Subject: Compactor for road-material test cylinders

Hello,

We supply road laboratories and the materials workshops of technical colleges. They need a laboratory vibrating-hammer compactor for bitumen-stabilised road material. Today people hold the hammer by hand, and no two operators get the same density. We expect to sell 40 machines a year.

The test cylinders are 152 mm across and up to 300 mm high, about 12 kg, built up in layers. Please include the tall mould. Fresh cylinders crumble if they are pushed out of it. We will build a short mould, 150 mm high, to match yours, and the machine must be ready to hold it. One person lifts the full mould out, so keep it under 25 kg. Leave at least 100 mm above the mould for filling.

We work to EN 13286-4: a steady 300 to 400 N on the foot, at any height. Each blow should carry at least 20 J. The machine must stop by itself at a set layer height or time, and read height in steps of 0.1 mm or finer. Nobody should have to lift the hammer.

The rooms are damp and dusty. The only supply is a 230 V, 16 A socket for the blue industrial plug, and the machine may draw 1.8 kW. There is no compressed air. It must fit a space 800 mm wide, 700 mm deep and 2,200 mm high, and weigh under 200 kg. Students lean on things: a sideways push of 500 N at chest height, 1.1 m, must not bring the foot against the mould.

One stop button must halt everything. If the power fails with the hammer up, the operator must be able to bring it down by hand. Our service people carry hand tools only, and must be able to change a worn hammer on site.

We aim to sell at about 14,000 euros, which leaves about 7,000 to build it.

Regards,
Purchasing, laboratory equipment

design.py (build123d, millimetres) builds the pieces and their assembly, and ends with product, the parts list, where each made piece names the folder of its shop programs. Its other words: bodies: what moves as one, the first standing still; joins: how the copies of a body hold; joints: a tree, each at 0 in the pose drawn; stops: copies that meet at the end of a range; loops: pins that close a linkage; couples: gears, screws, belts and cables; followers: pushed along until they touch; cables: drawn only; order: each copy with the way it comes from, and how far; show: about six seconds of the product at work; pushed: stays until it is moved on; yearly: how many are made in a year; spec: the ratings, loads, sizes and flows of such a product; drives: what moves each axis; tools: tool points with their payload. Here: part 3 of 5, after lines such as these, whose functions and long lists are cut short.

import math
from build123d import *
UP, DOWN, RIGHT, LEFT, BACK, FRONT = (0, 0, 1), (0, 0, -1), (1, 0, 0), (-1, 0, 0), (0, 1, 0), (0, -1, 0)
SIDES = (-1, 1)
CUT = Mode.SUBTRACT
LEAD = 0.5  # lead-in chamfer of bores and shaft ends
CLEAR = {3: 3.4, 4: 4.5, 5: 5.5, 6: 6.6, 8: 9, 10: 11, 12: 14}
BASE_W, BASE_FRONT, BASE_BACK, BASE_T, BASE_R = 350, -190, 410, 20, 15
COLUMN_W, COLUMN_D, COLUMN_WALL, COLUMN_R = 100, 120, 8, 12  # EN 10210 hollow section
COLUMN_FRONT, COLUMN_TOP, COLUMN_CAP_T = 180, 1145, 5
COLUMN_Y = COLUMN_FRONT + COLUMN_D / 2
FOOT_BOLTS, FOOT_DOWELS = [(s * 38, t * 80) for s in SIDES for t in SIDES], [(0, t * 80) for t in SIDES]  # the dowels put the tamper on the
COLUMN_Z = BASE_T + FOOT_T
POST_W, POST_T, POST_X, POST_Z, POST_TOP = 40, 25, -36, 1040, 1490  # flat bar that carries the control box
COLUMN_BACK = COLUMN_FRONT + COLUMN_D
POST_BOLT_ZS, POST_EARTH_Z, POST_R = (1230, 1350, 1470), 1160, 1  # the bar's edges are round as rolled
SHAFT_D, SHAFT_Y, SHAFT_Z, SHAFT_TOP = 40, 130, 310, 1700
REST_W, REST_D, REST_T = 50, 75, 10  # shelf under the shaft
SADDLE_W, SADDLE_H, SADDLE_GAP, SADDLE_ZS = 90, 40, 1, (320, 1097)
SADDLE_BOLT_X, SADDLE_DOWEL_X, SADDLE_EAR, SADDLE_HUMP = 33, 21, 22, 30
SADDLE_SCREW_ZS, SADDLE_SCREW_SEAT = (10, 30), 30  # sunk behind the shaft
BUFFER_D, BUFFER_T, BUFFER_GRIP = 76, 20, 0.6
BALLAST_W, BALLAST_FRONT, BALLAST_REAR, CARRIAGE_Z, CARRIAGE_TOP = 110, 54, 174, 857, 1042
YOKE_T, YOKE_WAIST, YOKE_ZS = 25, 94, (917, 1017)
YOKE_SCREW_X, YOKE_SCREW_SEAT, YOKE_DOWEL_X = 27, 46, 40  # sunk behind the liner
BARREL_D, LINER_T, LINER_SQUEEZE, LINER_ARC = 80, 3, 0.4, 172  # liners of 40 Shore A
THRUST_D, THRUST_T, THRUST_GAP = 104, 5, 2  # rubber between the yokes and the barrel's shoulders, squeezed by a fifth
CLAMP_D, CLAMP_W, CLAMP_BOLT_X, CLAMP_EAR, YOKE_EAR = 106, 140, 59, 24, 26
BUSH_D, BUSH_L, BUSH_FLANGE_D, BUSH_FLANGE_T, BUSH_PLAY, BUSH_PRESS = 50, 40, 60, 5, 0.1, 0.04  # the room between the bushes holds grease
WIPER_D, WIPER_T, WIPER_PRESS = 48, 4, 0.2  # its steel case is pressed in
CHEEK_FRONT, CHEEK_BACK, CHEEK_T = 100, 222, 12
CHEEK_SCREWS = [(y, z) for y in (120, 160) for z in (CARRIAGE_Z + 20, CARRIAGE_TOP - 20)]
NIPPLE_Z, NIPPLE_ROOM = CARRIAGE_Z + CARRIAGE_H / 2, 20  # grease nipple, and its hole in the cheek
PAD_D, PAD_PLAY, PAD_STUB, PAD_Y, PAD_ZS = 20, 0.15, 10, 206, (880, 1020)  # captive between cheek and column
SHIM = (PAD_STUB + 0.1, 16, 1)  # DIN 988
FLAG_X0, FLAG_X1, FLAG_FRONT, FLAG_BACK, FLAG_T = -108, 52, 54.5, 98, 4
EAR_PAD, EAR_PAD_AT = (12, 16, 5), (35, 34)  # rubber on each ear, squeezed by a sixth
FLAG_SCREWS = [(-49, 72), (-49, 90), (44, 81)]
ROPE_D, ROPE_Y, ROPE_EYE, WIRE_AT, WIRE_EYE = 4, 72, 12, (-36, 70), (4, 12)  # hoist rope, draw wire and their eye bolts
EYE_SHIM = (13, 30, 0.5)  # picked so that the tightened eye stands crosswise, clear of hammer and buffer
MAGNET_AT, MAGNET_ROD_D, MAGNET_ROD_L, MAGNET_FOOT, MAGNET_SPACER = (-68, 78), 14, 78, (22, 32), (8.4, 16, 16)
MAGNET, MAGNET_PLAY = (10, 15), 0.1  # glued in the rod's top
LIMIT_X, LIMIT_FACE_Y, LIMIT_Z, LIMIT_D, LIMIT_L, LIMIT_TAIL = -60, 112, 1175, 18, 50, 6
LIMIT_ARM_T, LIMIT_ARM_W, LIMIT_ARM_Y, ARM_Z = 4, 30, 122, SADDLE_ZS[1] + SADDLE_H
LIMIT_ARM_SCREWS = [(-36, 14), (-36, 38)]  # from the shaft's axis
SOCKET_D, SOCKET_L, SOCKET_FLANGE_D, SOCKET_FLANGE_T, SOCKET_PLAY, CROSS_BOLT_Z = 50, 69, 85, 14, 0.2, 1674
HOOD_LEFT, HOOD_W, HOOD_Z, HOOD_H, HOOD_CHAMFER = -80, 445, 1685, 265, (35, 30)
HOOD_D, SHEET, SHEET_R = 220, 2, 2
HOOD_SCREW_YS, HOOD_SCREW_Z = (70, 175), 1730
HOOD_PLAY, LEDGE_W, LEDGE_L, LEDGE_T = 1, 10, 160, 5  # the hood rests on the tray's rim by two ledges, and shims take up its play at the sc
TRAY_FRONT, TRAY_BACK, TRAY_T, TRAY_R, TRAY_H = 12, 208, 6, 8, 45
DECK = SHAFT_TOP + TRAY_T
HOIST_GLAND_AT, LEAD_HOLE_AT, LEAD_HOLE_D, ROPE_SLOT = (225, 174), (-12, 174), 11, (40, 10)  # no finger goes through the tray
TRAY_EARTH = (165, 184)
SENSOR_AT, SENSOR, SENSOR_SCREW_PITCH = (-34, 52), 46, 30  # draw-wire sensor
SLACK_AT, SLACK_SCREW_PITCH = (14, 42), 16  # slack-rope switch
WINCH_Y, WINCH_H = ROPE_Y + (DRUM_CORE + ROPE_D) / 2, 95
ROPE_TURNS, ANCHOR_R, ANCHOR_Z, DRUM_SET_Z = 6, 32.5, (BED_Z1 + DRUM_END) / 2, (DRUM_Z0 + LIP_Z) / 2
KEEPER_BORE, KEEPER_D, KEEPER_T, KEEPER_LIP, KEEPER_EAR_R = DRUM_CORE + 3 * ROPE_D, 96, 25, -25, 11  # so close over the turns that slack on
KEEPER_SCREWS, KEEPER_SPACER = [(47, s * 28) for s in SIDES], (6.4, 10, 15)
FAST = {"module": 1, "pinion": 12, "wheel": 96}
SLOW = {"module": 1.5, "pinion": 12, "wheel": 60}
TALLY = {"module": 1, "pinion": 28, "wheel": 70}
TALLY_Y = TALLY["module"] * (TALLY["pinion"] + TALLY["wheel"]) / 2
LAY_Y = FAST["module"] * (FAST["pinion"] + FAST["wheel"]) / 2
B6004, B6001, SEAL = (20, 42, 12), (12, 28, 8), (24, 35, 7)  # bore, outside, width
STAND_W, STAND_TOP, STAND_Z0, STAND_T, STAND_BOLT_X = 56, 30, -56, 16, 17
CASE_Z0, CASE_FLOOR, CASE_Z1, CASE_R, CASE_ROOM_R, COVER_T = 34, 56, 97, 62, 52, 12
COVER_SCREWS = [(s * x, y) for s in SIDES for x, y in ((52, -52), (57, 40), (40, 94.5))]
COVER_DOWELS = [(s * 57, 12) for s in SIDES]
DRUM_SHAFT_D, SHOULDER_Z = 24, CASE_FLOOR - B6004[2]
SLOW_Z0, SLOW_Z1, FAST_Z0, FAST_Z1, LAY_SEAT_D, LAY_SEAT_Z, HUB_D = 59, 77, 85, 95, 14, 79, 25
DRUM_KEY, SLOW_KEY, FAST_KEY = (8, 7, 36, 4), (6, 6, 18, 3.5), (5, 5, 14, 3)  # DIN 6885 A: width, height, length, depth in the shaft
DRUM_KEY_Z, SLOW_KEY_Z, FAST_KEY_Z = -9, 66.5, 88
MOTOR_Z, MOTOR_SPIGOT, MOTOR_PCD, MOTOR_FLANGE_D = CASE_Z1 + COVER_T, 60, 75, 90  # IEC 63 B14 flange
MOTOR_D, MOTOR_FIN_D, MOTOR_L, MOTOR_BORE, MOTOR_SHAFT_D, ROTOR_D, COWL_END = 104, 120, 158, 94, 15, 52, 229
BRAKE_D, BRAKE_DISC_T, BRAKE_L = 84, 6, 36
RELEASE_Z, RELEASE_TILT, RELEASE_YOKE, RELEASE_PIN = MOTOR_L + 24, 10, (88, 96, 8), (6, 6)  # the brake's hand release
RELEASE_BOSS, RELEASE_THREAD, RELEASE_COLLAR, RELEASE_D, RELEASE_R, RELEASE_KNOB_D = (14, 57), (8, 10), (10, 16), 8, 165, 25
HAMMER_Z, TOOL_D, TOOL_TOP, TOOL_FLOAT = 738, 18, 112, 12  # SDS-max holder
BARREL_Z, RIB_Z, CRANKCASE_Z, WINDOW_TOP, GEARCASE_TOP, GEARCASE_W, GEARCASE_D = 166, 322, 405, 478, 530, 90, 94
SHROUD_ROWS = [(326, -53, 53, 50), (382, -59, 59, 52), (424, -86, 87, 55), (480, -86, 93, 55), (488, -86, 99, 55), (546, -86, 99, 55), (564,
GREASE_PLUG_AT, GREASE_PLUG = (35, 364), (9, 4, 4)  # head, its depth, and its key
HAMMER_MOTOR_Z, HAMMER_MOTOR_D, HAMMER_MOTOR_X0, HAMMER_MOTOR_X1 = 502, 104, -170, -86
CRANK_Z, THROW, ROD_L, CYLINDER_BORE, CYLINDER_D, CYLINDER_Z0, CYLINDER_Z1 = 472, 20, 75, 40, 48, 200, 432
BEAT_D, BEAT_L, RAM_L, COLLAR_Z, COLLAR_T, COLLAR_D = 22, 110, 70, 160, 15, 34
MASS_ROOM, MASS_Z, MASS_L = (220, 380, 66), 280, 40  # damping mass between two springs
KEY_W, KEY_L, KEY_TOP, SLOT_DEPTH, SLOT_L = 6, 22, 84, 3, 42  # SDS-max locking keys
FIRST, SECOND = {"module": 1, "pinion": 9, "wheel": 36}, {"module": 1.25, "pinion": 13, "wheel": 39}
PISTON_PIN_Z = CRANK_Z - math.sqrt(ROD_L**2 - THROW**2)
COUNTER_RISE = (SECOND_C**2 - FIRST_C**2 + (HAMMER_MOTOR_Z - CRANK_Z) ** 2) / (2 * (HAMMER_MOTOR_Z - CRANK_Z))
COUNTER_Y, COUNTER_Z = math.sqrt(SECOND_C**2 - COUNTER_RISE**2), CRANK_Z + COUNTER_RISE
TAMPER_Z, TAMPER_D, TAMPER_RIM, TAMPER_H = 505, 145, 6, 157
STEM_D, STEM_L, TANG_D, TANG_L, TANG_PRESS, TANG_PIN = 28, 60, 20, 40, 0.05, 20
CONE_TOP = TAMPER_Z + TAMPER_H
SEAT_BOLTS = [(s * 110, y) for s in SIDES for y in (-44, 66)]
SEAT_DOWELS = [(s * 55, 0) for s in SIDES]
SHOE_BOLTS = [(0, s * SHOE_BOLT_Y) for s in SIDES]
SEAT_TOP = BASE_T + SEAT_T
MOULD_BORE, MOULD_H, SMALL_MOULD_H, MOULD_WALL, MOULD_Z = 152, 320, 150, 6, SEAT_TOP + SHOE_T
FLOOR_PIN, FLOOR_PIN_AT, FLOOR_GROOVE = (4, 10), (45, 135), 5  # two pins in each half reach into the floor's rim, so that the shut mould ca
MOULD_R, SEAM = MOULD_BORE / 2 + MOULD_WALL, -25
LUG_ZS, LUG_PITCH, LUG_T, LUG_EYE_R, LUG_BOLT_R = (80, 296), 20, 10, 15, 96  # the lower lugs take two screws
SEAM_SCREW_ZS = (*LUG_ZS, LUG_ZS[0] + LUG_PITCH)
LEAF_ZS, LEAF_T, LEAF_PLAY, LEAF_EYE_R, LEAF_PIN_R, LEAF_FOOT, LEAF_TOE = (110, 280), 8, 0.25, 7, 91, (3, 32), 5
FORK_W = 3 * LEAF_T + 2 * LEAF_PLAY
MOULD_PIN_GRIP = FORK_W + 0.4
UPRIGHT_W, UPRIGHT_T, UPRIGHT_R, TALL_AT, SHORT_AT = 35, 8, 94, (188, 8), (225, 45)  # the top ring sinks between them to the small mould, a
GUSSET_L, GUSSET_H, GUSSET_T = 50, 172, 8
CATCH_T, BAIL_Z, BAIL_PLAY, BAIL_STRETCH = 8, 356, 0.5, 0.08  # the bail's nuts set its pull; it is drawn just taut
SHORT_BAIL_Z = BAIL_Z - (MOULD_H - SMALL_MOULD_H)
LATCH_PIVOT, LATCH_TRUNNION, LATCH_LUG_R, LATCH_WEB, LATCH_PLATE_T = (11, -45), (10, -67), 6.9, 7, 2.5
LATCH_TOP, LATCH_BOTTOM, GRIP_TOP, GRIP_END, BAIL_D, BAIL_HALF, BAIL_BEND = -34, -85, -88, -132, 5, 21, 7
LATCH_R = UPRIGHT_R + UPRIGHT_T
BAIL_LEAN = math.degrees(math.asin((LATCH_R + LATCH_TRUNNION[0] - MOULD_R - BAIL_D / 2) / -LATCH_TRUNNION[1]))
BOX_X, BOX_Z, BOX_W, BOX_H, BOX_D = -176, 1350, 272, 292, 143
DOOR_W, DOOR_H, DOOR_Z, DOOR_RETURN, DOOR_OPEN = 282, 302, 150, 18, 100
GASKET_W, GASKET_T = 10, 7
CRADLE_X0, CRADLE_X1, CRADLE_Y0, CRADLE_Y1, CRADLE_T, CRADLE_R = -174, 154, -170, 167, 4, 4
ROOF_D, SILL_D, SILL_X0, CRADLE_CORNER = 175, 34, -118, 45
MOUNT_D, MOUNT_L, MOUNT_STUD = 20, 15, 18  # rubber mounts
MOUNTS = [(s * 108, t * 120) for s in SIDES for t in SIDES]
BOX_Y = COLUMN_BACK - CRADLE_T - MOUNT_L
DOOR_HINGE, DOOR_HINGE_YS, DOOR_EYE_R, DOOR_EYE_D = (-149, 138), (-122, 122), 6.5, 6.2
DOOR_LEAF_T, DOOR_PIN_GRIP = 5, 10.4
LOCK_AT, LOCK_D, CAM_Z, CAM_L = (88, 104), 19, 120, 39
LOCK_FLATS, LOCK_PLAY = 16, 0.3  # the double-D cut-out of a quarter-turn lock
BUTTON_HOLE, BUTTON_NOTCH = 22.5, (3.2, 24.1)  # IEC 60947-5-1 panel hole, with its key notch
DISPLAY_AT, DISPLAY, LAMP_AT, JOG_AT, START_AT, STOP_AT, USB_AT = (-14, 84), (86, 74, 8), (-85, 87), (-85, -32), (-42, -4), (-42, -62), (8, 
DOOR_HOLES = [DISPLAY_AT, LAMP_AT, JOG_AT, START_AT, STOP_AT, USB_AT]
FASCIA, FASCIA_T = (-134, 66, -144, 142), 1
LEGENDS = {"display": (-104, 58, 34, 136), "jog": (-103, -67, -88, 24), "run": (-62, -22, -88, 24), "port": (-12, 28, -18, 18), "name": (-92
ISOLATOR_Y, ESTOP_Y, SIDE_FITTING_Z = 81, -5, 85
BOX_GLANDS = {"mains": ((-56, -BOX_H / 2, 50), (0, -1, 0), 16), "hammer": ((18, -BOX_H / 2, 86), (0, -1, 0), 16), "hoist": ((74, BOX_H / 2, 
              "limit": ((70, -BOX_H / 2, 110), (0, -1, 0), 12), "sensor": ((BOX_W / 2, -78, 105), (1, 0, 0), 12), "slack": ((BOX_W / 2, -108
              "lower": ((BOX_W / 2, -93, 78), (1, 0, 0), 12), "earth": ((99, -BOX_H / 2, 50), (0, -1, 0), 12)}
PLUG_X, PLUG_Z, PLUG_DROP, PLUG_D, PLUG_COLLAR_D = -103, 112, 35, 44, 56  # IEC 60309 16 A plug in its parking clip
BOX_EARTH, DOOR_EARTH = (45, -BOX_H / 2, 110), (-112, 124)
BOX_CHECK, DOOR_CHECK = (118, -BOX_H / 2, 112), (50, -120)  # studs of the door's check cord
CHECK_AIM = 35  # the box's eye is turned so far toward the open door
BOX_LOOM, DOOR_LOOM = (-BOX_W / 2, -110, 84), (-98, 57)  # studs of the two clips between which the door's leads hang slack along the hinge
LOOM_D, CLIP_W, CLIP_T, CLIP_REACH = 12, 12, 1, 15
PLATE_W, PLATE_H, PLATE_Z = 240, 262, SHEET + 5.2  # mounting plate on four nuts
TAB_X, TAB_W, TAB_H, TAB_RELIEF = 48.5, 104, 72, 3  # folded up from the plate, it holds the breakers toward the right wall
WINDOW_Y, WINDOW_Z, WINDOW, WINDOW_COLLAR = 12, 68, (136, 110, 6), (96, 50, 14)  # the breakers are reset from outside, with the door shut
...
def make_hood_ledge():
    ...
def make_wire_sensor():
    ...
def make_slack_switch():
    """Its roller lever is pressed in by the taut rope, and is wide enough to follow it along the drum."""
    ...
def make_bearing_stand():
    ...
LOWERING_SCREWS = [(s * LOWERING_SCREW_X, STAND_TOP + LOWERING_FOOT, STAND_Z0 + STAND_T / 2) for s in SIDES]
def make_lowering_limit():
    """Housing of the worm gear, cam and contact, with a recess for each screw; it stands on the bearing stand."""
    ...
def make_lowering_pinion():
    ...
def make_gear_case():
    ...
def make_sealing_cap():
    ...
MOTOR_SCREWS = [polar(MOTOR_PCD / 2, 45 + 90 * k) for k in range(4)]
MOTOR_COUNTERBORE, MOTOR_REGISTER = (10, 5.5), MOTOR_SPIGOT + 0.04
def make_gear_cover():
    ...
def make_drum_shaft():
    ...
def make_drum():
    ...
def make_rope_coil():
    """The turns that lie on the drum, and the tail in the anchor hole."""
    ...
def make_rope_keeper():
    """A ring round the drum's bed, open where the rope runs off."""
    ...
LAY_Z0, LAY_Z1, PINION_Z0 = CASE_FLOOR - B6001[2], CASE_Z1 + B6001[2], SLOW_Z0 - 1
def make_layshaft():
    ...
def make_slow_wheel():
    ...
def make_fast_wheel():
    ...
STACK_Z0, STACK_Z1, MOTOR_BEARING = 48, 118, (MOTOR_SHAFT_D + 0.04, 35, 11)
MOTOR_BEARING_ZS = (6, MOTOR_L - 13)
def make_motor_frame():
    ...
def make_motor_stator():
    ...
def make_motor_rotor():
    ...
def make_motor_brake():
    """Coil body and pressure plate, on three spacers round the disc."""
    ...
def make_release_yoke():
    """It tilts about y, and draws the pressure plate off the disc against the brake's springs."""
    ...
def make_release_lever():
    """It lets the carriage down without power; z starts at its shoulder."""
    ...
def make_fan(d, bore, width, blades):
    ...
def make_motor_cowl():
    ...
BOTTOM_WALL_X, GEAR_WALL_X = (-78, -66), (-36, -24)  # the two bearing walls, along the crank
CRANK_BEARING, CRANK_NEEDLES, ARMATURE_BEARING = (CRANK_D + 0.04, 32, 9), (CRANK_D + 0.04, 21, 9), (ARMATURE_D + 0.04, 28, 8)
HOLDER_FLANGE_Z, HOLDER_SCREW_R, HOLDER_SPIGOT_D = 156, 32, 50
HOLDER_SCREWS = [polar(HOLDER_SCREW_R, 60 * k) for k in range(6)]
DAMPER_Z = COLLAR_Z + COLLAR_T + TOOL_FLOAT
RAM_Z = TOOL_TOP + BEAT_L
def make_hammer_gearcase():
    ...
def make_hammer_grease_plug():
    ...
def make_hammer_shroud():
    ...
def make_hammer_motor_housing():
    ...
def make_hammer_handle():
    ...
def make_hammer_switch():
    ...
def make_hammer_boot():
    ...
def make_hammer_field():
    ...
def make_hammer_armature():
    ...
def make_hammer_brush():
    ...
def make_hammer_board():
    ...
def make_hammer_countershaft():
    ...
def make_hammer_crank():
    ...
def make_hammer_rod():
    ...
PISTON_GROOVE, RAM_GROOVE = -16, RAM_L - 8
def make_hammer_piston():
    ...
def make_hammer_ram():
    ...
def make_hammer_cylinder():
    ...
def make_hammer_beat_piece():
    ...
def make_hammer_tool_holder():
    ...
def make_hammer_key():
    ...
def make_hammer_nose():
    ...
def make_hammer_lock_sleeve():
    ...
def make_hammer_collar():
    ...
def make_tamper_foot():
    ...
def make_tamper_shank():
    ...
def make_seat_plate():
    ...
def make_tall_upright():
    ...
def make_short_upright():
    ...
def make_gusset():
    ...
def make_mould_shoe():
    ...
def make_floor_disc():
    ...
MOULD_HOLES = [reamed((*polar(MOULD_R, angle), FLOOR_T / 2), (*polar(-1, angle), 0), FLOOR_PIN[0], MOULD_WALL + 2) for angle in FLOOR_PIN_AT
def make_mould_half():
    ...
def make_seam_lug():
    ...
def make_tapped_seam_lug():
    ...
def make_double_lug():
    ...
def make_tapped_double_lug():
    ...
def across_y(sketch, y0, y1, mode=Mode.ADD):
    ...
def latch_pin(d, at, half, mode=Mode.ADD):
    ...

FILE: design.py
def make_latch_lever():
    x, z = LATCH_PIVOT
    web = x + LATCH_WEB
    with BuildPart() as p:
        across_y(outline([(5, z + 6, 5), (web + 2.5, z + 6, 5), (web + 2.5, GRIP_TOP), (8, GRIP_TOP), (LATCH_PLATE_T, LATCH_BOTTOM), (LATCH_PLATE_T, LATCH_BOTTOM + 4), (5, LATCH_BOTTOM + 8)]), -7.7, 7.7)
        block(0, web, -5.2, 5.2, GRIP_TOP, 0, mode=CUT)
        block(0, 2 * web, -5.2, 5.2, z, 0, mode=CUT)
        block(web, web + 2.5, -6, 6, GRIP_END + 4, GRIP_TOP)
        latch_pin(5.1, LATCH_PIVOT, 9, CUT)
        latch_pin(8.1, LATCH_TRUNNION, 9, CUT)
    return p.part


def make_latch_grip():
    web = LATCH_PIVOT[0] + LATCH_WEB
    with BuildPart() as p:
        block(web - 9, web + 8, -11, 11, GRIP_END, GRIP_TOP, 6)
        fillet(p.faces().sort_by(Axis.Z)[0].edges(), 3.5)
        block(web, web + 2.5, -6, 6, GRIP_END + 4, GRIP_TOP, mode=CUT)
    return p.part


def make_latch_bail():
    """U-bolt, trunnion and adjusting nuts; the origin is on the trunnion's axis."""
    top = -LATCH_TRUNNION[1]
    with BuildPart() as p:
        with BuildLine(Plane.YZ):
            FilletPolyline((-BAIL_HALF, -14), (-BAIL_HALF, top), (BAIL_HALF, top), (BAIL_HALF, -14), radius=BAIL_BEND)
        with BuildSketch(Plane.XY.offset(-14)):
            with Locations((0, -BAIL_HALF)):
                Circle(BAIL_D / 2)
        sweep()
        latch_pin(8, (0, 0), BAIL_HALF + 4.5)
        for s in SIDES:
            disc(6.6, -8.5, -4.2, (0, s * BAIL_HALF))
    return p.part


# Control box


def make_cradle(brushed=True):
    """Back plate with a roof and a sill, in the box's own coordinates."""
    z = -MOUNT_L - CRADLE_T
    section = strip([(CRADLE_Y0, z + SILL_D), (CRADLE_Y0, z), (CRADLE_Y1, z), (CRADLE_Y1, z + ROOF_D)], CRADLE_T, CRADLE_R)
    corner = CRADLE_Y0 + CRADLE_T + CRADLE_R + 6
    with BuildPart() as p:
        slab(section, CRADLE_X0, CRADLE_X1, Plane.YZ)
        slab(outline([(SILL_X0, CRADLE_Y0), (SILL_X0, corner, 3), (CRADLE_X0, corner, CRADLE_CORNER), (CRADLE_X0, 0), (CRADLE_X0 - 1, 0), (CRADLE_X0 - 1, CRADLE_Y0)]), z, z + SILL_D, mode=CUT)
        pierce(CLEAR[6], MOUNTS, z, z + CRADLE_T)
        pierce(CLEAR[8], [(POST_X - BOX_X, height - BOX_Z) for height in POST_BOLT_ZS], z, z + CRADLE_T)
        x, _, depth = BOX_GLANDS["hoist"][0]
        rod(32, (x, BOX_H / 2, depth), (x, CRADLE_Y1, depth), CUT)
        if brushed:
            break_cuts(p, CRADLE_T)
    return p.part


def make_rubber_mount():
    with BuildPart() as p:
        turned([(3, -MOUNT_L), (MOUNT_D / 2, -MOUNT_L), (MOUNT_D / 2, 0), (3, 0), (3, MOUNT_STUD), (0, MOUNT_STUD), (0, 8 - MOUNT_L), (3, 8 - MOUNT_L)])
    return p.part


STRIKER_AT = (BOX_W / 2, LOCK_AT[1], CAM_Z + 3)
SIDE_FITTINGS = [facing((-BOX_W / 2, y, SIDE_FITTING_Z), LEFT, UP) for y in (ISOLATOR_Y, ESTOP_Y)]
BOX_HOLES = [*(reamed(at, BACK, 5, SHEET + 2) for at in (BOX_EARTH, BOX_CHECK)), reamed(BOX_LOOM, RIGHT, 5, SHEET + 2), reamed(STRIKER_AT, LEFT, CLINCH[6][0], SHEET + 2),
             *(drilled((BOX_W / 2, WINDOW_Y + u, WINDOW_Z + v), LEFT, CLINCH[4][0], SHEET + 2) for u, v in WINDOW_SCREWS)]

def make_box(brushed=True):
    with BuildPart() as p:
        pan(BOX_W, BOX_H, BOX_D, SHEET, SHEET_R)  # the corners are welded shut before coating, and drawn as folded
        if brushed:
            break_pan(p, SHEET, BOX_D)
        pierce(CLEAR[6], MOUNTS, 0, SHEET)
        for at, way, d in BOX_GLANDS.values():
            rod(d + 0.3, at, Vector(at) - Vector(way) * SHEET, CUT)
        for place in SIDE_FITTINGS:
            slab(button_hole(), -SHEET, 0, Plane(place), CUT)
        rod(CLEAR[5], (PLUG_X, -BOX_H / 2, PLUG_Z), (PLUG_X, SHEET - BOX_H / 2, PLUG_Z), CUT)
        slab(Pos(WINDOW_Y, WINDOW_Z) * centred(*WINDOW_CUT, 2), BOX_W / 2 - SHEET, BOX_W / 2, Plane.YZ, CUT)
        drill(BOX_HOLES)
    return p.part


def make_window_frame():
    """It covers the breakers' terminals; a rim locates it in the wall, and its collar reaches in round their fronts."""
    (w, h, t), (x, z), (across, high, deep) = WINDOW, FLAP_HINGE, WINDOW_COLLAR
    with BuildPart() as p:
        slab(centred(w, h, 5), 0, t)
        slab(centred(WINDOW_CUT[0] - 1, WINDOW_CUT[1] - 1, 2), -SHEET, 0)
        slab(centred(across, high, 2), -deep, 0)
        slab(centred(across - 3, high - 4), -deep, t, mode=CUT)
        for s in SIDES:
            block(x - 4, x + 5, s * 26, s * 30, t, z + 7)
        block(x - 1, x + 5, -26, 26, z + 4, z + 7)
        latch_pin(3.1, FLAP_HINGE, 30, CUT)
        pierce(CLEAR[4], WINDOW_SCREWS, 0, t)
    return p.part


def make_window_flap():
    x, t = FLAP_HINGE[0], WINDOW[2]
    with BuildPart() as p:
        block(-WINDOW[0] / 2 - 3, x, -25.8, 25.8, t, t + 2)
        latch_pin(5.8, FLAP_HINGE, 25.8)
        latch_pin(3, FLAP_HINGE, 30)
        block(x - 1, x + 5, -26, 26, t - 1, t + 0.1, mode=CUT)
    return p.part


DOOR_STUD_HOLES = [reamed((*at, 0), DOWN, 5, SHEET + 2) for at in (DOOR_EARTH, DOOR_CHECK, DOOR_LOOM)]


def make_door(brushed=True):
    with BuildPart() as p:
        pan(DOOR_W, DOOR_H, DOOR_RETURN, SHEET, SHEET_R, Rot(180, 0, 0))  # corners welded like the box's
        if brushed:
            break_pan(p, SHEET, -DOOR_RETURN)
        for at in DOOR_HOLES:
            slab(Pos(*at) * button_hole(), -SHEET, 0, mode=CUT)
        slab(Pos(*LOCK_AT) * double_d(LOCK_D + LOCK_PLAY, LOCK_FLATS + LOCK_PLAY), -SHEET, 0, mode=CUT)
        drill(DOOR_STUD_HOLES)
    return p.part


def make_door_gasket():
    w, h = BOX_W / 2 + 1, BOX_H / 2 + 1
    with BuildPart() as p:
        block(-w, w, -h, h, 0, GASKET_T, 2)
        block(GASKET_W - w, w - GASKET_W, GASKET_W - h, h - GASKET_W, 0, GASKET_T, 3, CUT)
    return p.part


DOOR_REACH, BOX_REACH = -DOOR_W / 2 - DOOR_HINGE[0], -BOX_W / 2 - DOOR_HINGE[0]


def hinge_eye(points):
    with BuildSketch() as sketch:
        add(outline(points))
        Circle(DOOR_EYE_R)
        Circle(DOOR_EYE_D / 2, mode=CUT)
    return sketch.sketch


def make_door_leaf():
    with BuildPart() as p:
        slab(hinge_eye([(0, -DOOR_EYE_R), (DOOR_REACH, -DOOR_EYE_R), (DOOR_REACH, DOOR_EYE_R), (0, DOOR_EYE_R)]), 0, DOOR_LEAF_T)
    return p.part


def make_box_leaf():
    """Its horn lies behind the open door."""
    horn = polar(math.hypot(DOOR_REACH, 7), DOOR_OPEN + math.degrees(math.atan2(7, DOOR_REACH)))
    with BuildPart() as p:
        slab(hinge_eye([(0, DOOR_EYE_R), horn, (-10, 2), (-DOOR_EYE_R, -8), (4, -28), (BOX_REACH, -28), (BOX_REACH, -11), (4, -11, 2), (4, 0)]), 0, DOOR_LEAF_T)
    return p.part


def make_clinch_nut(d):
    neck, body, height = CLINCH[d]
    with BuildPart() as p:
        turned([(d / 2, -0.9), (neck / 2, -0.9), (neck / 2, 0), (body / 2, 0), (body / 2, height), (d / 2, height)])
    return p.part


def make_lock_housing():
    with BuildPart() as p:
        slab(double_d(LOCK_D, LOCK_FLATS), -18, 0)
        turned([(0, 0), (14, 0), (12.5, 4), (0, 4)])
        disc(12.2, -18, 4, mode=CUT)
    return p.part


def make_lock_knob():
    """Wing knob with its key cylinder, and spindle with a square for the cam."""
    z = CAM_Z - DOOR_Z
    with BuildPart() as p:
        turned([(0, z), (8, z), (8, -18.1), (6, -18.1), (6, 4.1), (9, 4.1), (9, 7), (0, 7)])
        slab(key_outline(7, 36, 0), 7, 20)
        disc(14, 7, 21)
        block(-1, 1, -4, 4, 9, 21, mode=CUT)
        block(-4, 4, -4, 4, z - 3, z)
        disc(5, z - 3, z + 6, mode=CUT)
    return p.part


def make_lock_cam():
    with BuildPart() as p:
        block(-9, CAM_L, -9, 9, -3, 0, 8)
        for s in SIDES:  # ramps that draw the door onto its gasket
            slab(outline([(s * 2, 0), (s * 9, -2.5), (s * 9, 0)]), 16, CAM_L, Plane.YZ, CUT)
        block(-4, 4, -4, 4, -3, 0, mode=CUT)
    return p.part


def panel_sheet(x0, x1, y0, y1):
    with BuildPart() as p:
        block(x0, x1, y0, y1, 0, FASCIA_T, 2)
        for x, y in DOOR_HOLES:
            if x0 < x < x1 and y0 < y < y1:
                slab(Pos(x, y) * button_hole(), 0, FASCIA_T, mode=CUT)
    return p.part


def make_fascia():
    return panel_sheet(*FASCIA)


def make_display_legend():
    return panel_sheet(*LEGENDS["display"])


def make_jog_legend():
    return panel_sheet(*LEGENDS["jog"])


def make_run_legend():
    return panel_sheet(*LEGENDS["run"])


def make_port_legend():
    return panel_sheet(*LEGENDS["port"])


def make_name_plate():
    return panel_sheet(*LEGENDS["name"])


STEM, STEM_THREAD = 30, 14  # the 22 mm barrel of panel fittings


def panel_key(panel):
    """The lug that lies in the hole's notch, and keeps a fitting from turning."""
    width, overall = BUTTON_NOTCH
    block(0.1 - width / 2, width / 2 - 0.1, 0, overall - BUTTON_HOLE / 2 - 0.25, 0.2 - panel, 0)


def panel_stem():
    turned([(0, -STEM), (10, -STEM), (10, -STEM_THREAD), (11, -STEM_THREAD), (11, 0), (0, 0)])
    panel_key(SHEET + 2 * FASCIA_T)


def make_button_body():
    with BuildPart() as p:
        panel_stem()
        turned([(10.5, 0), (14.5, 0), (14.5, 4), (12.5, 8), (10.5, 8)])
    return p.part


def make_button_cap():
    with BuildPart() as p:
        turned([(0, 0), (10.4, 0), (10.4, 9, 1.5), (0, 9)])
    return p.part


def make_jog_switch():
    with BuildPart() as p:
        panel_stem()
        block(-12, 12, -26, 26, 0, 7, 4)
        for s in SIDES:
            block(-9, 9, s * 12.5 - 10.5, s * 12.5 + 10.5, 7, 10, 3)
    return p.part


def make_usb_port():
    with BuildPart() as p:
        panel_stem()
        turned([(0, 0), (13, 0), (12, 3), (0, 3)])
        block(-6.3, 6.3, -2.6, 2.6, -8, 3, mode=CUT)
    return p.part


SCREEN = (66, 48)


def make_display():
    w, h, t = DISPLAY
    with BuildPart() as p:
        panel_stem()
        block(-w / 2, w / 2, -h / 2, h / 2, 0, t, 3)
        block(-SCREEN[0] / 2, SCREEN[0] / 2, 2 - SCREEN[1] / 2, 2 + SCREEN[1] / 2, t - 2, t, mode=CUT)
    return p.part


def make_screen():
    with BuildPart() as p:
        block(-SCREEN[0] / 2, SCREEN[0] / 2, 2 - SCREEN[1] / 2, 2 + SCREEN[1] / 2, DISPLAY[2] - 2, DISPLAY[2] - LEAD)
    return p.part


def make_isolator_plate():
    with BuildPart() as p:
        disc(22, -STEM_THREAD, 0)
        panel_key(SHEET)
        block(-30, 30, -30, 30, 0, 8, 4)
        turned([(0, 8), (28, 8), (26, 20), (0, 20)])
    return p.part


def make_isolator_knob():
    with BuildPart() as p:
        disc(44, 20, 25)
        slab(key_outline(13, 52, 0), 25, 42)
    return p.part


def make_contact_block(w, h, depth):
    """Screws on the barrel of a panel fitting, from behind."""
    with BuildPart() as p:
        block(-w / 2, w / 2, -h / 2, h / 2, 0, depth, 3)
        disc(22, 0, STEM_THREAD, mode=CUT)
    return p.part


def make_stop_mushroom():
    with BuildPart() as p:
        turned([(0, -STEM_THREAD), (11, -STEM_THREAD), (11, 0), (15, 0), (15, 12), (10, 14), (10, 22), (18, 26), (18, 42, 7), (0, 43)])
        panel_key(SHEET)
    return p.part


def make_plug():
    """Shroud with its pins toward +z, collar, and grip."""
    with BuildPart() as p:
        turned([(0, -62), (10, -62), (13, -44), (PLUG_D / 2, -32), (PLUG_D / 2, 12), (PLUG_COLLAR_D / 2, 16), (PLUG_COLLAR_D / 2, 26), (21.8, 26), (21.8, 62), (19, 62), (19, 28), (0, 28)])
        block(-3, 3, -25, -20, 26, 60)
        for angle, d in ((30, 5), (150, 5), (270, 7)):
            disc(d, 28, 60, polar(8.8, angle))
    return p.part


def make_plug_clip():
    r = PLUG_D / 2
    with BuildPart() as p:
        disc(PLUG_D + 6, -9, 9)
        block(-9, 9, r, PLUG_DROP, -9, 9)
        disc(PLUG_D, -9, 9, mode=CUT)
        block(-12, 12, -r - 4, 0, -9, 9, mode=CUT)
        rod(5, (0, r + 2, 0), (0, PLUG_DROP, 0), CUT)
    return p.part


LOOM_R = LOOM_D / 2 + CLIP_T


def make_loom_clip():
    with BuildPart() as p:
        block(-CLIP_W / 2, CLIP_REACH, -CLIP_W / 2, CLIP_W / 2, 0, 2 * CLIP_T)
        latch_pin(2 * LOOM_R, (CLIP_REACH, LOOM_R), CLIP_W / 2)
        latch_pin(LOOM_D, (CLIP_REACH, LOOM_R), CLIP_W / 2, CUT)
        disc(5.3, 0, 2 * CLIP_T, mode=CUT)
    return p.part


RAIL_SEATS = [*(Pos(*at, SHEET) for at in RAIL_AT), facing((TAB_X, WINDOW_Y, WINDOW_Z - PLATE_Z), RIGHT, BACK)]
RAIL_SCREWS = [place * Pos(s * pitch / 2, 0) for place, pitch in zip(RAIL_SEATS, RAIL_SCREW_PITCH) for s in SIDES]
STANDOFFS = [(BOARD_AT[0] + x, BOARD_AT[1] + y) for x, y in BOARD_HOLES]
PLATE_HOLES = [drilled(tuple(place.position), tuple(-Plane(place).z_dir), CLINCH[4][0], SHEET + 2) for place in RAIL_SCREWS] + [drilled((*at, SHEET), DOWN, 4.2, SHEET + 2) for at in STANDOFFS]


def make_mounting_plate():
    root, half = TAB_X - SHEET - SHEET_R - TAB_RELIEF, TAB_W / 2
    with BuildPart() as p:
        slab(centred(PLATE_W, PLATE_H, 4), 0, SHEET)
        block(root, PLATE_W, WINDOW_Y - half - TAB_RELIEF, WINDOW_Y + half + TAB_RELIEF, 0, SHEET, mode=CUT)
        across_y(strip([(root, 0), (TAB_X, 0), (TAB_X, TAB_H)], SHEET, SHEET_R), WINDOW_Y - half, WINDOW_Y + half)
        pierce(CLEAR[6], MOUNTS, 0, SHEET)
        drill(PLATE_HOLES)
    return p.part


def make_rail(k):
    with BuildPart() as p:
        slab(outline(both_sides([(13.5, 0), (13.5, RAIL_H - 1), (RAIL_W / 2, RAIL_H - 1), (RAIL_W / 2, RAIL_H), (12.5, RAIL_H), (12.5, 1)])), -RAIL_L[k] / 2, RAIL_L[k] / 2, Plane.YZ)
        pierce(CLEAR[4], [(s * RAIL_SCREW_PITCH[k] / 2, 0) for s in SIDES], 0, 1)
    return p.part


def terminal_x(name, way):
    _, _, w, _, _, ways = UNITS[name]
    return (way + 0.5 - ways / 2) * w / ways


def make_rail_unit(name):
    """A modular housing that snaps on the rail, with screw terminals on both shoulders; z starts on the rail's face."""
    _, _, w, h, d, ways = UNITS[name]
    hook, shoulder = RAIL_W / 2, 0.7 * d
    with BuildPart() as p:
        slab(outline(both_sides([(hook, 0), (hook, -1), (hook - 0.6, -1), (hook + 1, -5), (h / 2, -5), (h / 2, shoulder), (min(22.5, h / 2 - 10), shoulder), (min(22.5, h / 2 - 10), d)])), -w / 2, w / 2, Plane.YZ)
        pierce(5, [(terminal_x(name, way), s * (h / 2 - 5)) for way in range(ways) for s in SIDES], shoulder - 4, shoulder)
        if "breaker" in name:
            block(2 - w / 2, w / 2 - 2, -2, 6, d, d + 7)
    return p.part


def make_controller_board():
    with BuildPart() as p:
        block(-BOARD_W / 2, BOARD_W / 2, -BOARD_H / 2, BOARD_H / 2, 0, BOARD_T)
        pierce(3.2, BOARD_HOLES, 0, BOARD_T)
    return p.part


def make_stud(d, length):
    with BuildPart() as p:
        turned([(0, 0), (d / 2, 0), (d / 2, length - LEAD), (d / 2 - LEAD, length), (0, length)])
    return p.part


# Places

SHAFT = Pos(0, SHAFT_Y)
FOOT_PLACES = [Pos(x, COLUMN_Y + y, COLUMN_Z) for x, y in FOOT_BOLTS]
WINCH_AT = (0, WINCH_Y, DECK + WINCH_H)
WINCH = facing(WINCH_AT, RIGHT, BACK)
DRUM_TURN = 180 / SLOW["wheel"]
DRUM = WINCH * Rot(0, 0, DRUM_TURN)
LAYSHAFT = WINCH * Pos(0, LAY_Y)
MOTOR = WINCH * Pos(0, 0, MOTOR_Z)
ROTOR = MOTOR * Rot(0, 0, 180 / FAST["pinion"])
RELEASE = MOTOR * Pos(0, 0, RELEASE_Z)
LOWERING_PINION = WINCH * Pos(0, TALLY_Y) * Rot(0, 0, meshed(DRUM_TURN, TALLY["wheel"], TALLY["pinion"], 90))
LIMIT = facing((LIMIT_X, LIMIT_FACE_Y, LIMIT_Z), BACK, RIGHT)
FLAG_TOP = CARRIAGE_TOP + FLAG_T
MAGNET_ROD = Pos(*MAGNET_AT, FLAG_TOP + MAGNET_SPACER[2])
HAMMER = Pos(0, 0, HAMMER_Z)
COUNTER_TURN = meshed(0, SECOND["wheel"], SECOND["pinion"], math.degrees(math.atan2(COUNTER_RISE, COUNTER_Y)))
ARMATURE_TURN = meshed(COUNTER_TURN, FIRST["wheel"], FIRST["pinion"], math.degrees(math.atan2(HAMMER_MOTOR_Z - COUNTER_Z, -COUNTER_Y)))
CRANK, COUNTER, HAMMER_MOTOR, CRANK_PIN = (HAMMER * facing((0, y, z), RIGHT, BACK) for y, z in ((0, CRANK_Z), (COUNTER_Y, COUNTER_Z), (0, HAMMER_MOTOR_Z), (THROW, CRANK_Z)))
ARMATURE = HAMMER_MOTOR * Rot(0, 0, ARMATURE_TURN)
SEAM_SIDE, HINGE_SIDE = Rot(0, 0, SEAM), Rot(0, 0, SEAM + 180)
# The tall uprights' latches hold the 320 mm mould; the short ones' are for the 150 mm mould, and lie idle
LATCHES = [Rot(0, 0, angle) * Pos(LATCH_R, 0, z) for angles, z in ((TALL_AT, BAIL_Z), (SHORT_AT, SHORT_BAIL_Z)) for angle in angles]
BAILS = [place * Pos(LATCH_TRUNNION[0], 0, LATCH_TRUNNION[1]) * Rot(0, -lean, 0) for place, lean in zip(LATCHES, (0, 0, BAIL_LEAN, BAIL_LEAN))]
UPRIGHT_PLANE, FLIP = Plane.XZ.location, Rot(180, 0, 0)
BOX = facing((BOX_X, BOX_Y, BOX_Z), FRONT, RIGHT)
DOOR = BOX * Pos(0, 0, DOOR_Z)
PANEL = DOOR * Pos(0, 0, 2 * FASCIA_T)
LOCK = DOOR * Pos(*LOCK_AT)
ISOLATOR, ESTOP = (BOX * place for place in SIDE_FITTINGS)
BEHIND_SHEET = Pos(0, 0, -SHEET) * FLIP
GLANDS = {name: BOX * facing(at, way, UP) for name, (at, way, _) in BOX_GLANDS.items()}
LARGE_GLANDS, SMALL_GLANDS = ([GLANDS[name] for name in BOX_GLANDS if BOX_GLANDS[name][2] == d] for d in (16, 12))
STUDS = [BOX * facing(BOX_EARTH, BACK, DOWN), DOOR * facing((*DOOR_EARTH, 0), DOWN, FRONT), Pos(*TRAY_EARTH, SHAFT_TOP)]
LUGS = [place * Pos(0, 0, t) for place, t in zip(STUDS, (SHEET, SHEET, TRAY_T))]
FRAME_LUG = facing((POST_X - POST_W / 2, COLUMN_BACK + POST_T / 2, POST_EARTH_Z), LEFT, FRONT)
CORD_STUDS = [BOX * facing(BOX_CHECK, BACK, LEFT) * Rot(0, 0, CHECK_AIM), DOOR * facing((*DOOR_CHECK, 0), DOWN, LEFT)]
CORD_EYES = [place * Pos(0, 0, SHEET) for place in CORD_STUDS]
LOOM_STUDS = [BOX * facing(BOX_LOOM, RIGHT, FRONT), DOOR * facing((*DOOR_LOOM, 0), DOWN, LEFT)]
LOOM_CLIPS = [place * Pos(0, 0, SHEET) for place in LOOM_STUDS]
LEAVES = [HINGE_SIDE * Pos(0, 0, z + s * (LEAF_T + LEAF_PLAY) + LEAF_T / 2) * FLIP for z in LEAF_ZS for s in SIDES] + [HINGE_SIDE * Pos(0, 0, z - LEAF_T / 2) for z in LEAF_ZS]
MOULD_PINS = [HINGE_SIDE * Pos(LEAF_PIN_R, 0, z + FORK_W / 2) for z in LEAF_ZS]
DOOR_PINS = [BOX * facing((DOOR_HINGE[0], y + DOOR_LEAF_T, DOOR_HINGE[1]), BACK, RIGHT) for y in DOOR_HINGE_YS]
E_CLIPS = [place * Pos(0, 0, -grip - 0.75) for places, grip in ((MOULD_PINS, MOULD_PIN_GRIP), (DOOR_PINS, DOOR_PIN_GRIP)) for place in places]
PLUG = BOX * Pos(PLUG_X, -BOX_H / 2 - PLUG_DROP, PLUG_Z)
BOARD_Z = PLATE_Z + STANDOFF_L
PLATE = BOX * Pos(0, 0, PLATE_Z)
RAILS = [PLATE * place for place in RAIL_SEATS]
BREAKER_WINDOW = BOX * facing((BOX_W / 2, WINDOW_Y, WINDOW_Z), RIGHT, BACK)
CRADLE_SCREWS = [facing((POST_X, BOX_Y + MOUNT_L, z), FRONT) for z in POST_BOLT_ZS]
HOOD_SCREWS = [facing((x, y, HOOD_SCREW_Z), way) for x, way in ((HOOD_LEFT, LEFT), (HOOD_LEFT + HOOD_W, RIGHT)) for y in HOOD_SCREW_YS]
KEEPER = WINCH * Pos(0, 0, CASE_Z0 - KEEPER_SPACER[2] - KEEPER_T)
SEAM_SCREWS = [SEAM_SIDE * facing((LUG_BOLT_R, -LUG_T, z), FRONT) for z in SEAM_SCREW_ZS]
BUSHES = [SHAFT * Pos(0, 0, CARRIAGE_Z) * FLIP, SHAFT * Pos(0, 0, CARRIAGE_TOP)]
PADS = [facing((s * BALLAST_W / 2, PAD_Y, z), (-s, 0, 0)) for s in SIDES for z in PAD_ZS]
BEARINGS_6004 = [WINCH * Pos(0, 0, z) for z in (STAND_Z0, SHOULDER_Z)]
BEARINGS_6001 = [LAYSHAFT * Pos(0, 0, z) for z in (LAY_Z0, CASE_Z1)]
SHAFT_ENDS = [DRUM * Pos(0, 0, STAND_Z0) * FLIP, DRUM * Pos(0, 0, SLOW_Z1)]
EYE_Z = CARRIAGE_TOP + EYE_SHIM[2]
THIMBLE_Z = EYE_Z + 42.3


def unit_places(name):
    rail, middles = UNITS[name][:2]
    return [RAILS[rail] * Pos(x, 0, RAIL_H) for x in middles]


def lug_place(z, threaded):
    return SEAM_SIDE * Pos(LUG_BOLT_R, LUG_T if threaded else 0, z) * UPRIGHT_PLANE


def each(part, places):
    return [place * part for place in places]


if __name__ == "__main__":
    assembly = Compound(children=[
        Location() * make_base_plate(),  # Base plate-1
        Pos(0, COLUMN_Y, BASE_T) * make_column_foot(),  # Column foot-1
        Pos(0, COLUMN_Y, COLUMN_Z) * make_column(),  # Column-1
        Pos(0, COLUMN_Y, COLUMN_TOP) * make_column_cap(),  # Column cap-1
        Pos(0, COLUMN_FRONT, SHAFT_Z - REST_T) * make_shaft_rest(),  # Shaft rest-1
        Pos(POST_X, COLUMN_BACK, POST_Z) * make_box_post(),  # Box post-1
        *each(make_dowel(10, 30), [Pos(x, COLUMN_Y + y, BASE_T - 15) for x, y in FOOT_DOWELS]),  # Column dowel
        *each(make_ring(*WASHERS[12]), FOOT_PLACES),  # Column washer
        *each(make_cap_screw(12, 35), [place * Pos(0, 0, WASHERS[12][2]) for place in FOOT_PLACES]),  # Column screw
        SHAFT * Pos(0, 0, SHAFT_Z) * make_guide_shaft(),  # Guide shaft-1
        *each(make_saddle(), [SHAFT * Pos(0, 0, z) for z in SADDLE_ZS]),  # Saddle
        *each(make_saddle_cap(), [SHAFT * Pos(0, 0, z) for z in SADDLE_ZS]),  # Saddle cap
        *each(make_dowel(6, 16), [facing((s * SADDLE_DOWEL_X, COLUMN_FRONT + COLUMN_WALL, z + COLUMN_Z), FRONT) for s, z in COLUMN_FACES]),  # Saddle dowel
        *each(make_cap_screw(8, 30), [facing((0, SHAFT_Y + SADDLE_SCREW_SEAT, z + rise), FRONT) for z in SADDLE_ZS for rise in SADDLE_SCREW_ZS]),  # Saddle screw
        *each(make_cap_screw(8, 40), [facing((s * SADDLE_BOLT_X, SHAFT_Y - SADDLE_EAR, z + COLUMN_Z), FRONT) for s, z in COLUMN_FACES]),  # Saddle cap screw
        *each(make_buffer(), [SHAFT * Pos(0, 0, z) for z in (SADDLE_ZS[0] + SADDLE_H, SADDLE_ZS[1] - BUFFER_T)]),  # Buffer
        SHAFT * Pos(0, 0, ARM_Z) * make_limit_arm(),  # Limit arm-1
        LIMIT * make_limit_switch(),  # Limit switch-1
        *each(make_nut(LIMIT_D, 24, 4), [LIMIT * Pos(0, 0, LIMIT_ARM_Y - LIMIT_FACE_Y + z) for z in (-4, LIMIT_ARM_T)]),  # Limit switch nut
        *each(make_cap_screw(5, 14), [SHAFT * Pos(*at, ARM_Z + LIMIT_ARM_T) for at in LIMIT_ARM_SCREWS] + [Pos(*at, FLAG_TOP) for at in FLAG_SCREWS]),  # Bracket screw

        SHAFT * Pos(0, 0, CARRIAGE_Z) * make_ballast_block(),  # Ballast block-1
        facing((BALLAST_W / 2, SHAFT_Y, NIPPLE_Z), RIGHT) * make_grease_nipple(),  # Grease nipple-1
        *each(make_yoke(), [Pos(0, 0, z) for z in YOKE_ZS]),  # Yoke
        *each(make_dowel(6, 16), [facing((s * YOKE_DOWEL_X, BALLAST_FRONT + 8, z), FRONT) for s, z in YOKE_FACES]),  # Yoke dowel
        *each(make_cap_screw(8, 20), [facing((s * YOKE_SCREW_X, YOKE_SCREW_SEAT, z), FRONT) for s, z in YOKE_FACES]),  # Yoke screw
        *each(make_clamp_cap(), [Pos(0, 0, z) for z in YOKE_ZS]),  # Clamp cap
        *each(make_liner(), [Pos(0, 0, z) * Rot(0, 0, middle - LINER_ARC / 2) for middle in (90, 270) for z in YOKE_ZS]),  # Liner
        *each(make_thrust_pad(), [Pos(0, 0, z) * Rot(0, 0, turn) for turn in (0, 180) for z in (YOKE_ZS[0] - THRUST_T, YOKE_ZS[1] + YOKE_T)]),  # Thrust pad
        *each(make_cap_screw(8, 65), [facing((s * CLAMP_BOLT_X, -CLAMP_EAR, z + YOKE_T / 2), FRONT) for z in YOKE_ZS for s in SIDES]),  # Clamp screw
        *each(make_nut(8, nylon=True), [facing((s * CLAMP_BOLT_X, YOKE_EAR, z + YOKE_T / 2), BACK, UP) for z in YOKE_ZS for s in SIDES]
              + [facing((-SOCKET_D / 2, SHAFT_Y, CROSS_BOLT_Z), LEFT, BACK)]),  # Lock nut M8
        *each(make_guide_bush(), BUSHES),  # Guide bush
        *each(make_ring(SHAFT_D, WIPER_D + WIPER_PRESS, WIPER_T), [place * Pos(0, 0, BUSH_FLANGE_T - WIPER_T) for place in BUSHES]),  # Wiper
        *each(make_cheek(), [facing((x, CHEEK_FRONT, CARRIAGE_Z), RIGHT, BACK) for x in (-BALLAST_W / 2 - CHEEK_T, BALLAST_W / 2)]),  # Cheek
        *each(make_ring(*SHIM), PADS),  # Pad shim
        *each(make_slide_pad(), [place * Pos(0, 0, SHIM[2]) for place in PADS]),  # Slide pad
        *each(make_cap_screw(6, 25), [facing((s * (BALLAST_W / 2 + CHEEK_T), y, z), (s, 0, 0)) for s in SIDES for y, z in CHEEK_SCREWS]),  # Cheek screw
        Pos(0, 0, CARRIAGE_TOP) * make_flag(),  # Flag-1
        *each(make_ear_pad(), [facing((s * EAR_PAD_AT[0], FLAG_FRONT, CARRIAGE_TOP + EAR_PAD_AT[1]), FRONT, RIGHT) for s in SIDES]),  # Ear pad
        Pos(*MAGNET_AT, FLAG_TOP) * make_ring(*MAGNET_SPACER),  # Magnet spacer-1
        MAGNET_ROD * make_magnet_rod(),  # Magnet rod-1
        MAGNET_ROD * Pos(0, 0, MAGNET_ROD_L - MAGNET[1]) * make_magnet(),  # Magnet-1
        Pos(*MAGNET_AT, CARRIAGE_TOP) * FLIP * make_cap_screw(8, 35),  # Magnet rod screw-1

        Pos(0, ROPE_Y, CARRIAGE_TOP) * make_ring(*EYE_SHIM),  # Eye bolt shim-1
        Pos(0, ROPE_Y, EYE_Z) * make_eye_bolt(ROPE_EYE, ROPE_EYE_L),  # Rope eye bolt-1
        Pos(0, ROPE_Y, THIMBLE_Z) * make_rope_eye(),  # Rope thimble-1
        Pos(*WIRE_AT, FLAG_TOP) * Rot(0, 0, 90) * make_eye_bolt(*WIRE_EYE),  # Wire eye bolt-1

        SHAFT * Pos(0, 0, SHAFT_TOP - SOCKET_L) * make_head_socket(),  # Head socket-1
        facing((SOCKET_D / 2, SHAFT_Y, CROSS_BOLT_Z), RIGHT) * make_cap_screw(8, 75),  # Cross bolt-1
        Pos(0, 0, SHAFT_TOP) * make_head_tray(),  # Head tray-1
        Pos(*LEAD_HOLE_AT, SHAFT_TOP) * make_grommet(),  # Grommet-1
        Pos(HOOD_LEFT, 0, HOOD_Z) * UPRIGHT_PLANE * make_hood(),  # Hood-1
        Pos(HOOD_LEFT, SHEET, HOOD_Z) * UPRIGHT_PLANE * make_hood_front(),  # Hood front-1
        Pos(HOOD_LEFT, HOOD_D, HOOD_Z) * UPRIGHT_PLANE * make_hood_back(),  # Hood back-1
        *each(make_hood_ledge(), [Pos(x, HOOD_D / 2, SHAFT_TOP + TRAY_H) * Rot(0, 0, turn) for x, turn in ((HOOD_LEFT + SHEET, 0), (HOOD_LEFT + HOOD_W - SHEET, 180))]),  # Hood ledge
        *each(make_ring(6.1, 12, HOOD_PLAY), [place * BEHIND_SHEET for place in HOOD_SCREWS]),  # Hood shim
        *each(make_ring(*SERRATED[6]), HOOD_SCREWS),  # Hood washer
        *each(make_button_screw(6, 10), [place * Pos(0, 0, SERRATED[6][2]) for place in HOOD_SCREWS]),  # Hood screw
        Pos(*SENSOR_AT, DECK) * make_wire_sensor(),  # Draw-wire sensor-1
        Pos(*SLACK_AT, DECK) * make_slack_switch(),  # Slack-rope switch-1
        *each(make_cap_screw(4, 14), [Pos(*at, SHAFT_TOP) * FLIP for at in SENSOR_SCREWS + SLACK_SCREWS]),  # Sensor screw

        WINCH * make_gear_case(),  # Gear case-1
        WINCH * Pos(0, 0, CASE_Z1) * make_gear_cover(),  # Gear cover-1
        WINCH * Pos(0, 0, STAND_Z0 + STAND_T) * Rot(0, 180, 0) * make_bearing_stand(),  # Bearing stand-1
        WINCH * make_lowering_limit(),  # Lowering limit-1
        LOWERING_PINION * make_lowering_pinion(),  # Lowering pinion-1
        *each(make_cap_screw(5, 16), [WINCH * facing(at, BACK) for at in LOWERING_SCREWS]),  # Lowering limit screw
        *each(make_cap_screw(8, 20), [Pos(*at, SHAFT_TOP) * FLIP for at in WINCH_BOLTS]),  # Winch screw
        *each(make_cap_screw(5, 25), [MOTOR * Pos(*at) for at in COVER_SCREWS]),  # Cover screw
        *each(make_dowel(5, 20), [WINCH * Pos(*at, CASE_Z1 - 10) for at in COVER_DOWELS]),  # Cover dowel
        *each(make_cap_screw(5, 16), [WINCH * Pos(*at, CASE_Z1 + MOTOR_COUNTERBORE[1]) * FLIP for at in MOTOR_SCREWS]),  # Motor screw
        *each(make_race(27, *B6004[1:], B6004[1]), BEARINGS_6004),  # Drum bearing outer
        *each(make_race(B6004[0], 26.96, B6004[2], B6004[0]), BEARINGS_6004),  # Drum bearing inner
        *each(make_race(17.1, *B6001[1:], B6001[1]), BEARINGS_6001),  # Layshaft bearing outer
        *each(make_race(B6001[0], 17.06, B6001[2], B6001[0]), BEARINGS_6001),  # Layshaft bearing inner
        WINCH * Pos(0, 0, CASE_Z0 + 1) * make_ring(*SEAL),  # Lip seal-1
        LAYSHAFT * Pos(0, 0, CASE_Z0 + LEAD) * make_sealing_cap(),  # Sealing cap-1
        DRUM * make_drum_shaft(),  # Drum shaft-1
        DRUM * make_drum(),  # Drum-1
        DRUM * make_rope_coil(),  # Rope turns-1
        DRUM * Pos(DRUM_SHAFT_D / 2 - DRUM_KEY[3], 0, DRUM_KEY_Z) * make_key(DRUM_KEY),  # Drum key-1
        DRUM * facing((DRUM_SHAFT_D / 2 - DRUM_KEY[3] + DRUM_KEY[1] + 8, 0, DRUM_SET_Z), RIGHT) * make_set_screw(6, 8),  # Drum set screw-1
        DRUM * facing((0, ANCHOR_R + ROPE_D / 2 + 7.9, ANCHOR_Z), BACK) * make_set_screw(5, 8),  # Anchor screw-1
        KEEPER * make_rope_keeper(),  # Rope keeper-1
        *each(make_ring(*KEEPER_SPACER), [KEEPER * Pos(*at, KEEPER_T) for at in KEEPER_SCREWS]),  # Keeper spacer
        *each(make_ring(*WASHERS[6]), [KEEPER * Pos(*at) * FLIP for at in KEEPER_SCREWS]),  # Keeper washer
        *each(make_cap_screw(6, 55), [KEEPER * Pos(*at, -WASHERS[6][2]) * FLIP for at in KEEPER_SCREWS]),  # Keeper screw
        DRUM * make_slow_wheel(),  # Slow wheel-1
        DRUM * Pos(B6004[0] / 2 - SLOW_KEY[3], 0, SLOW_KEY_Z) * make_key(SLOW_KEY),  # Slow wheel key-1
        *each(make_ring(8.4, 24, 2), SHAFT_ENDS),  # End washer
        *each(make_button_screw(8, 16), [place * Pos(0, 0, 2) for place in SHAFT_ENDS]),  # End screw
        LAYSHAFT * make_layshaft(),  # Layshaft-1
        LAYSHAFT * make_fast_wheel(),  # Fast wheel-1
        LAYSHAFT * Pos(LAY_SEAT_D / 2 - FAST_KEY[3], 0, FAST_KEY_Z) * make_key(FAST_KEY),  # Fast wheel key-1
        MOTOR * make_motor_frame(),  # Motor frame-1
        MOTOR * make_motor_stator(),  # Motor stator-1
        *each(make_ring(*MOTOR_BEARING), [MOTOR * Pos(0, 0, z) for z in MOTOR_BEARING_ZS]),  # Motor bearing
        MOTOR * make_motor_brake(),  # Motor brake-1
        RELEASE * make_release_yoke(),  # Release yoke-1
        RELEASE * facing((RELEASE_BOSS[1], 0, 0), RIGHT) * make_release_lever(),  # Release lever-1
        MOTOR * make_motor_cowl(),  # Motor cowl-1
        ROTOR * make_motor_rotor(),  # Motor rotor-1
        ROTOR * Pos(0, 0, MOTOR_L + 0.1) * make_ring(MOTOR_SHAFT_D, 60, BRAKE_DISC_T),  # Motor brake disc-1
        ROTOR * Pos(0, 0, COWL_END - 8) * FLIP * make_fan(100, MOTOR_SHAFT_D, 20, 9),  # Motor fan-1

        HAMMER * make_hammer_gearcase(),  # Hammer gearcase-1
        HAMMER * facing((GREASE_PLUG_AT[0], GREASE_PLUG[1] - GEARCASE_D / 2, GREASE_PLUG_AT[1]), FRONT) * make_hammer_grease_plug(),  # Hammer grease plug-1
        HAMMER * make_hammer_shroud(),  # Hammer shroud-1
        HAMMER * make_hammer_motor_housing(),  # Hammer motor housing-1
        HAMMER * make_hammer_handle(),  # Hammer handle-1
        HAMMER * Pos(0, 0, SHROUD_ROWS[-1][0]) * make_hammer_switch(),  # Hammer switch-1
        HAMMER * make_hammer_boot(),  # Hammer cord boot-1
        HAMMER_MOTOR * make_hammer_field(),  # Hammer field-1
        *each(make_hammer_brush(), [HAMMER_MOTOR, HAMMER_MOTOR * Rot(0, 0, 180)]),  # Hammer brush
        HAMMER * Pos(HAMMER_MOTOR_X0 + 55, 0, HAMMER_MOTOR_Z - HAMMER_MOTOR_D / 2 - 17) * make_hammer_board(),  # Hammer speed board-1
        *each(make_ring(*ARMATURE_BEARING), [HAMMER_MOTOR * Pos(0, 0, x) for x in (HAMMER_MOTOR_X0 + 3.9, BOTTOM_WALL_X[0] + 2.1)]),  # Hammer armature bearing
        CRANK * Pos(0, 0, GEAR_WALL_X[1] - CRANK_BEARING[2] - 0.1) * make_ring(*CRANK_BEARING),  # Hammer crank bearing-1
        CRANK * Pos(0, 0, BOTTOM_WALL_X[0] + 2) * make_ring(*CRANK_NEEDLES),  # Hammer needle bearing-1
        ARMATURE * make_hammer_armature(),  # Hammer armature-1
        ARMATURE * Pos(0, 0, -95) * make_fan(76, 16, 12, 11),  # Hammer fan-1
        COUNTER * Rot(0, 0, COUNTER_TURN) * make_hammer_countershaft(),  # Hammer countershaft-1
        CRANK * make_hammer_crank(),  # Hammer crank-1
        CRANK_PIN * Rot(0, 0, math.degrees(math.atan2(PISTON_PIN_Z - CRANK_Z, -THROW))) * make_hammer_rod(),  # Hammer rod-1
        HAMMER * Pos(0, 0, PISTON_PIN_Z) * make_hammer_piston(),  # Hammer piston-1
        HAMMER * Pos(0, 0, RAM_Z) * make_hammer_ram(),  # Hammer ram-1
        *each(make_o_ring(33.3, 3.5), [HAMMER * Pos(0, 0, z) for z in (PISTON_PIN_Z + PISTON_GROOVE, RAM_Z + RAM_GROOVE)]),  # Hammer O-ring
        HAMMER * make_hammer_cylinder(),  # Hammer cylinder-1
        HAMMER * Pos(0, 0, MASS_Z) * make_ring(CYLINDER_D + 0.1, MASS_ROOM[2] - 2, MASS_L),  # Hammer damping mass-1
        *each(make_ring(53, 61, MASS_Z - MASS_ROOM[0]), [HAMMER * Pos(0, 0, z) for z in (MASS_ROOM[0], MASS_Z + MASS_L)]),  # Hammer damper spring
        HAMMER * Pos(0, 0, DAMPER_Z) * make_ring(BEAT_D + 0.08, HOLDER_SPIGOT_D, CYLINDER_Z0 - DAMPER_Z),  # Hammer recoil ring-1
        HAMMER * Pos(0, 0, TOOL_TOP) * make_hammer_beat_piece(),  # Hammer beat piece-1
        HAMMER * make_hammer_tool_holder(),  # Hammer tool holder-1
        *each(make_cap_screw(6, 20), [HAMMER * Pos(*at, HOLDER_FLANGE_Z) * FLIP for at in HOLDER_SCREWS]),  # Hammer flange screw
        *each(make_hammer_key(), [HAMMER, HAMMER * Rot(0, 0, 180)]),  # Hammer locking key
        HAMMER * Pos(0, 0, KEY_TOP - KEY_L) * make_ring(28, 47.8, KEY_L),  # Hammer locking ring-1
        HAMMER * make_hammer_lock_sleeve(),  # Hammer lock sleeve-1
        HAMMER * make_hammer_collar(),  # Hammer collar-1
        HAMMER * make_hammer_nose(),  # Hammer dust cap-1

        Pos(0, 0, TAMPER_Z) * make_tamper_foot(),  # Tamper foot-1
        Pos(0, 0, CONE_TOP) * make_tamper_shank(),  # Tamper shank-1
        facing((-18, 0, CONE_TOP - TANG_PIN), RIGHT) * make_spring_pin(6, 36),  # Tamper pin-1

        Pos(0, 0, BASE_T) * make_seat_plate(),  # Seat plate-1
        *each(make_tall_upright(), [Rot(0, 0, angle) * Pos(UPRIGHT_R, 0, SEAT_TOP) for angle in TALL_AT]),  # Tall upright
        *each(make_short_upright(), [Rot(0, 0, angle) * Pos(UPRIGHT_R, 0, SEAT_TOP) for angle in SHORT_AT]),  # Short upright
        *each(make_gusset(), [Rot(0, 0, angle) * Pos(LATCH_R, GUSSET_T / 2, SEAT_TOP) * UPRIGHT_PLANE for angle in TALL_AT]),  # Gusset
        *each(make_dowel(8, 32), [Pos(*at, MOULD_Z - 33) for at in SEAT_DOWELS]),  # Seat dowel
        *each(make_hex_bolt(10, 25), [Pos(*at, SEAT_TOP) for at in SEAT_BOLTS]),  # Seat bolt
        Pos(0, 0, SEAT_TOP) * make_mould_shoe(),  # Mould shoe-1
        *each(make_cap_screw(10, 35), [Pos(*at, MOULD_Z) for at in SHOE_BOLTS]),  # Shoe screw
        Pos(0, 0, MOULD_Z) * make_floor_disc(),  # Floor disc-1
        *each(make_mould_half(), [side * Pos(0, 0, MOULD_Z) for side in (SEAM_SIDE, HINGE_SIDE)]),  # Mould half
        *each(make_dowel(*FLOOR_PIN), [side * Pos(0, 0, MOULD_Z) * facing(hole["at"], hole["along"]) for side in (SEAM_SIDE, HINGE_SIDE) for hole in MOULD_HOLES]),  # Floor pin
        lug_place(LUG_ZS[0], False) * make_double_lug(),  # Double lug-1
        lug_place(LUG_ZS[0], True) * make_tapped_double_lug(),  # Tapped double lug-1
        lug_place(LUG_ZS[1], False) * make_seam_lug(),  # Seam lug-1
        lug_place(LUG_ZS[1], True) * make_tapped_seam_lug(),  # Tapped seam lug-1
        *each(make_ring(*WASHERS[8]), SEAM_SCREWS),  # Seam washer
        *each(make_cap_screw(8, 25), [place * Pos(0, 0, WASHERS[8][2]) for place in SEAM_SCREWS]),  # Seam screw
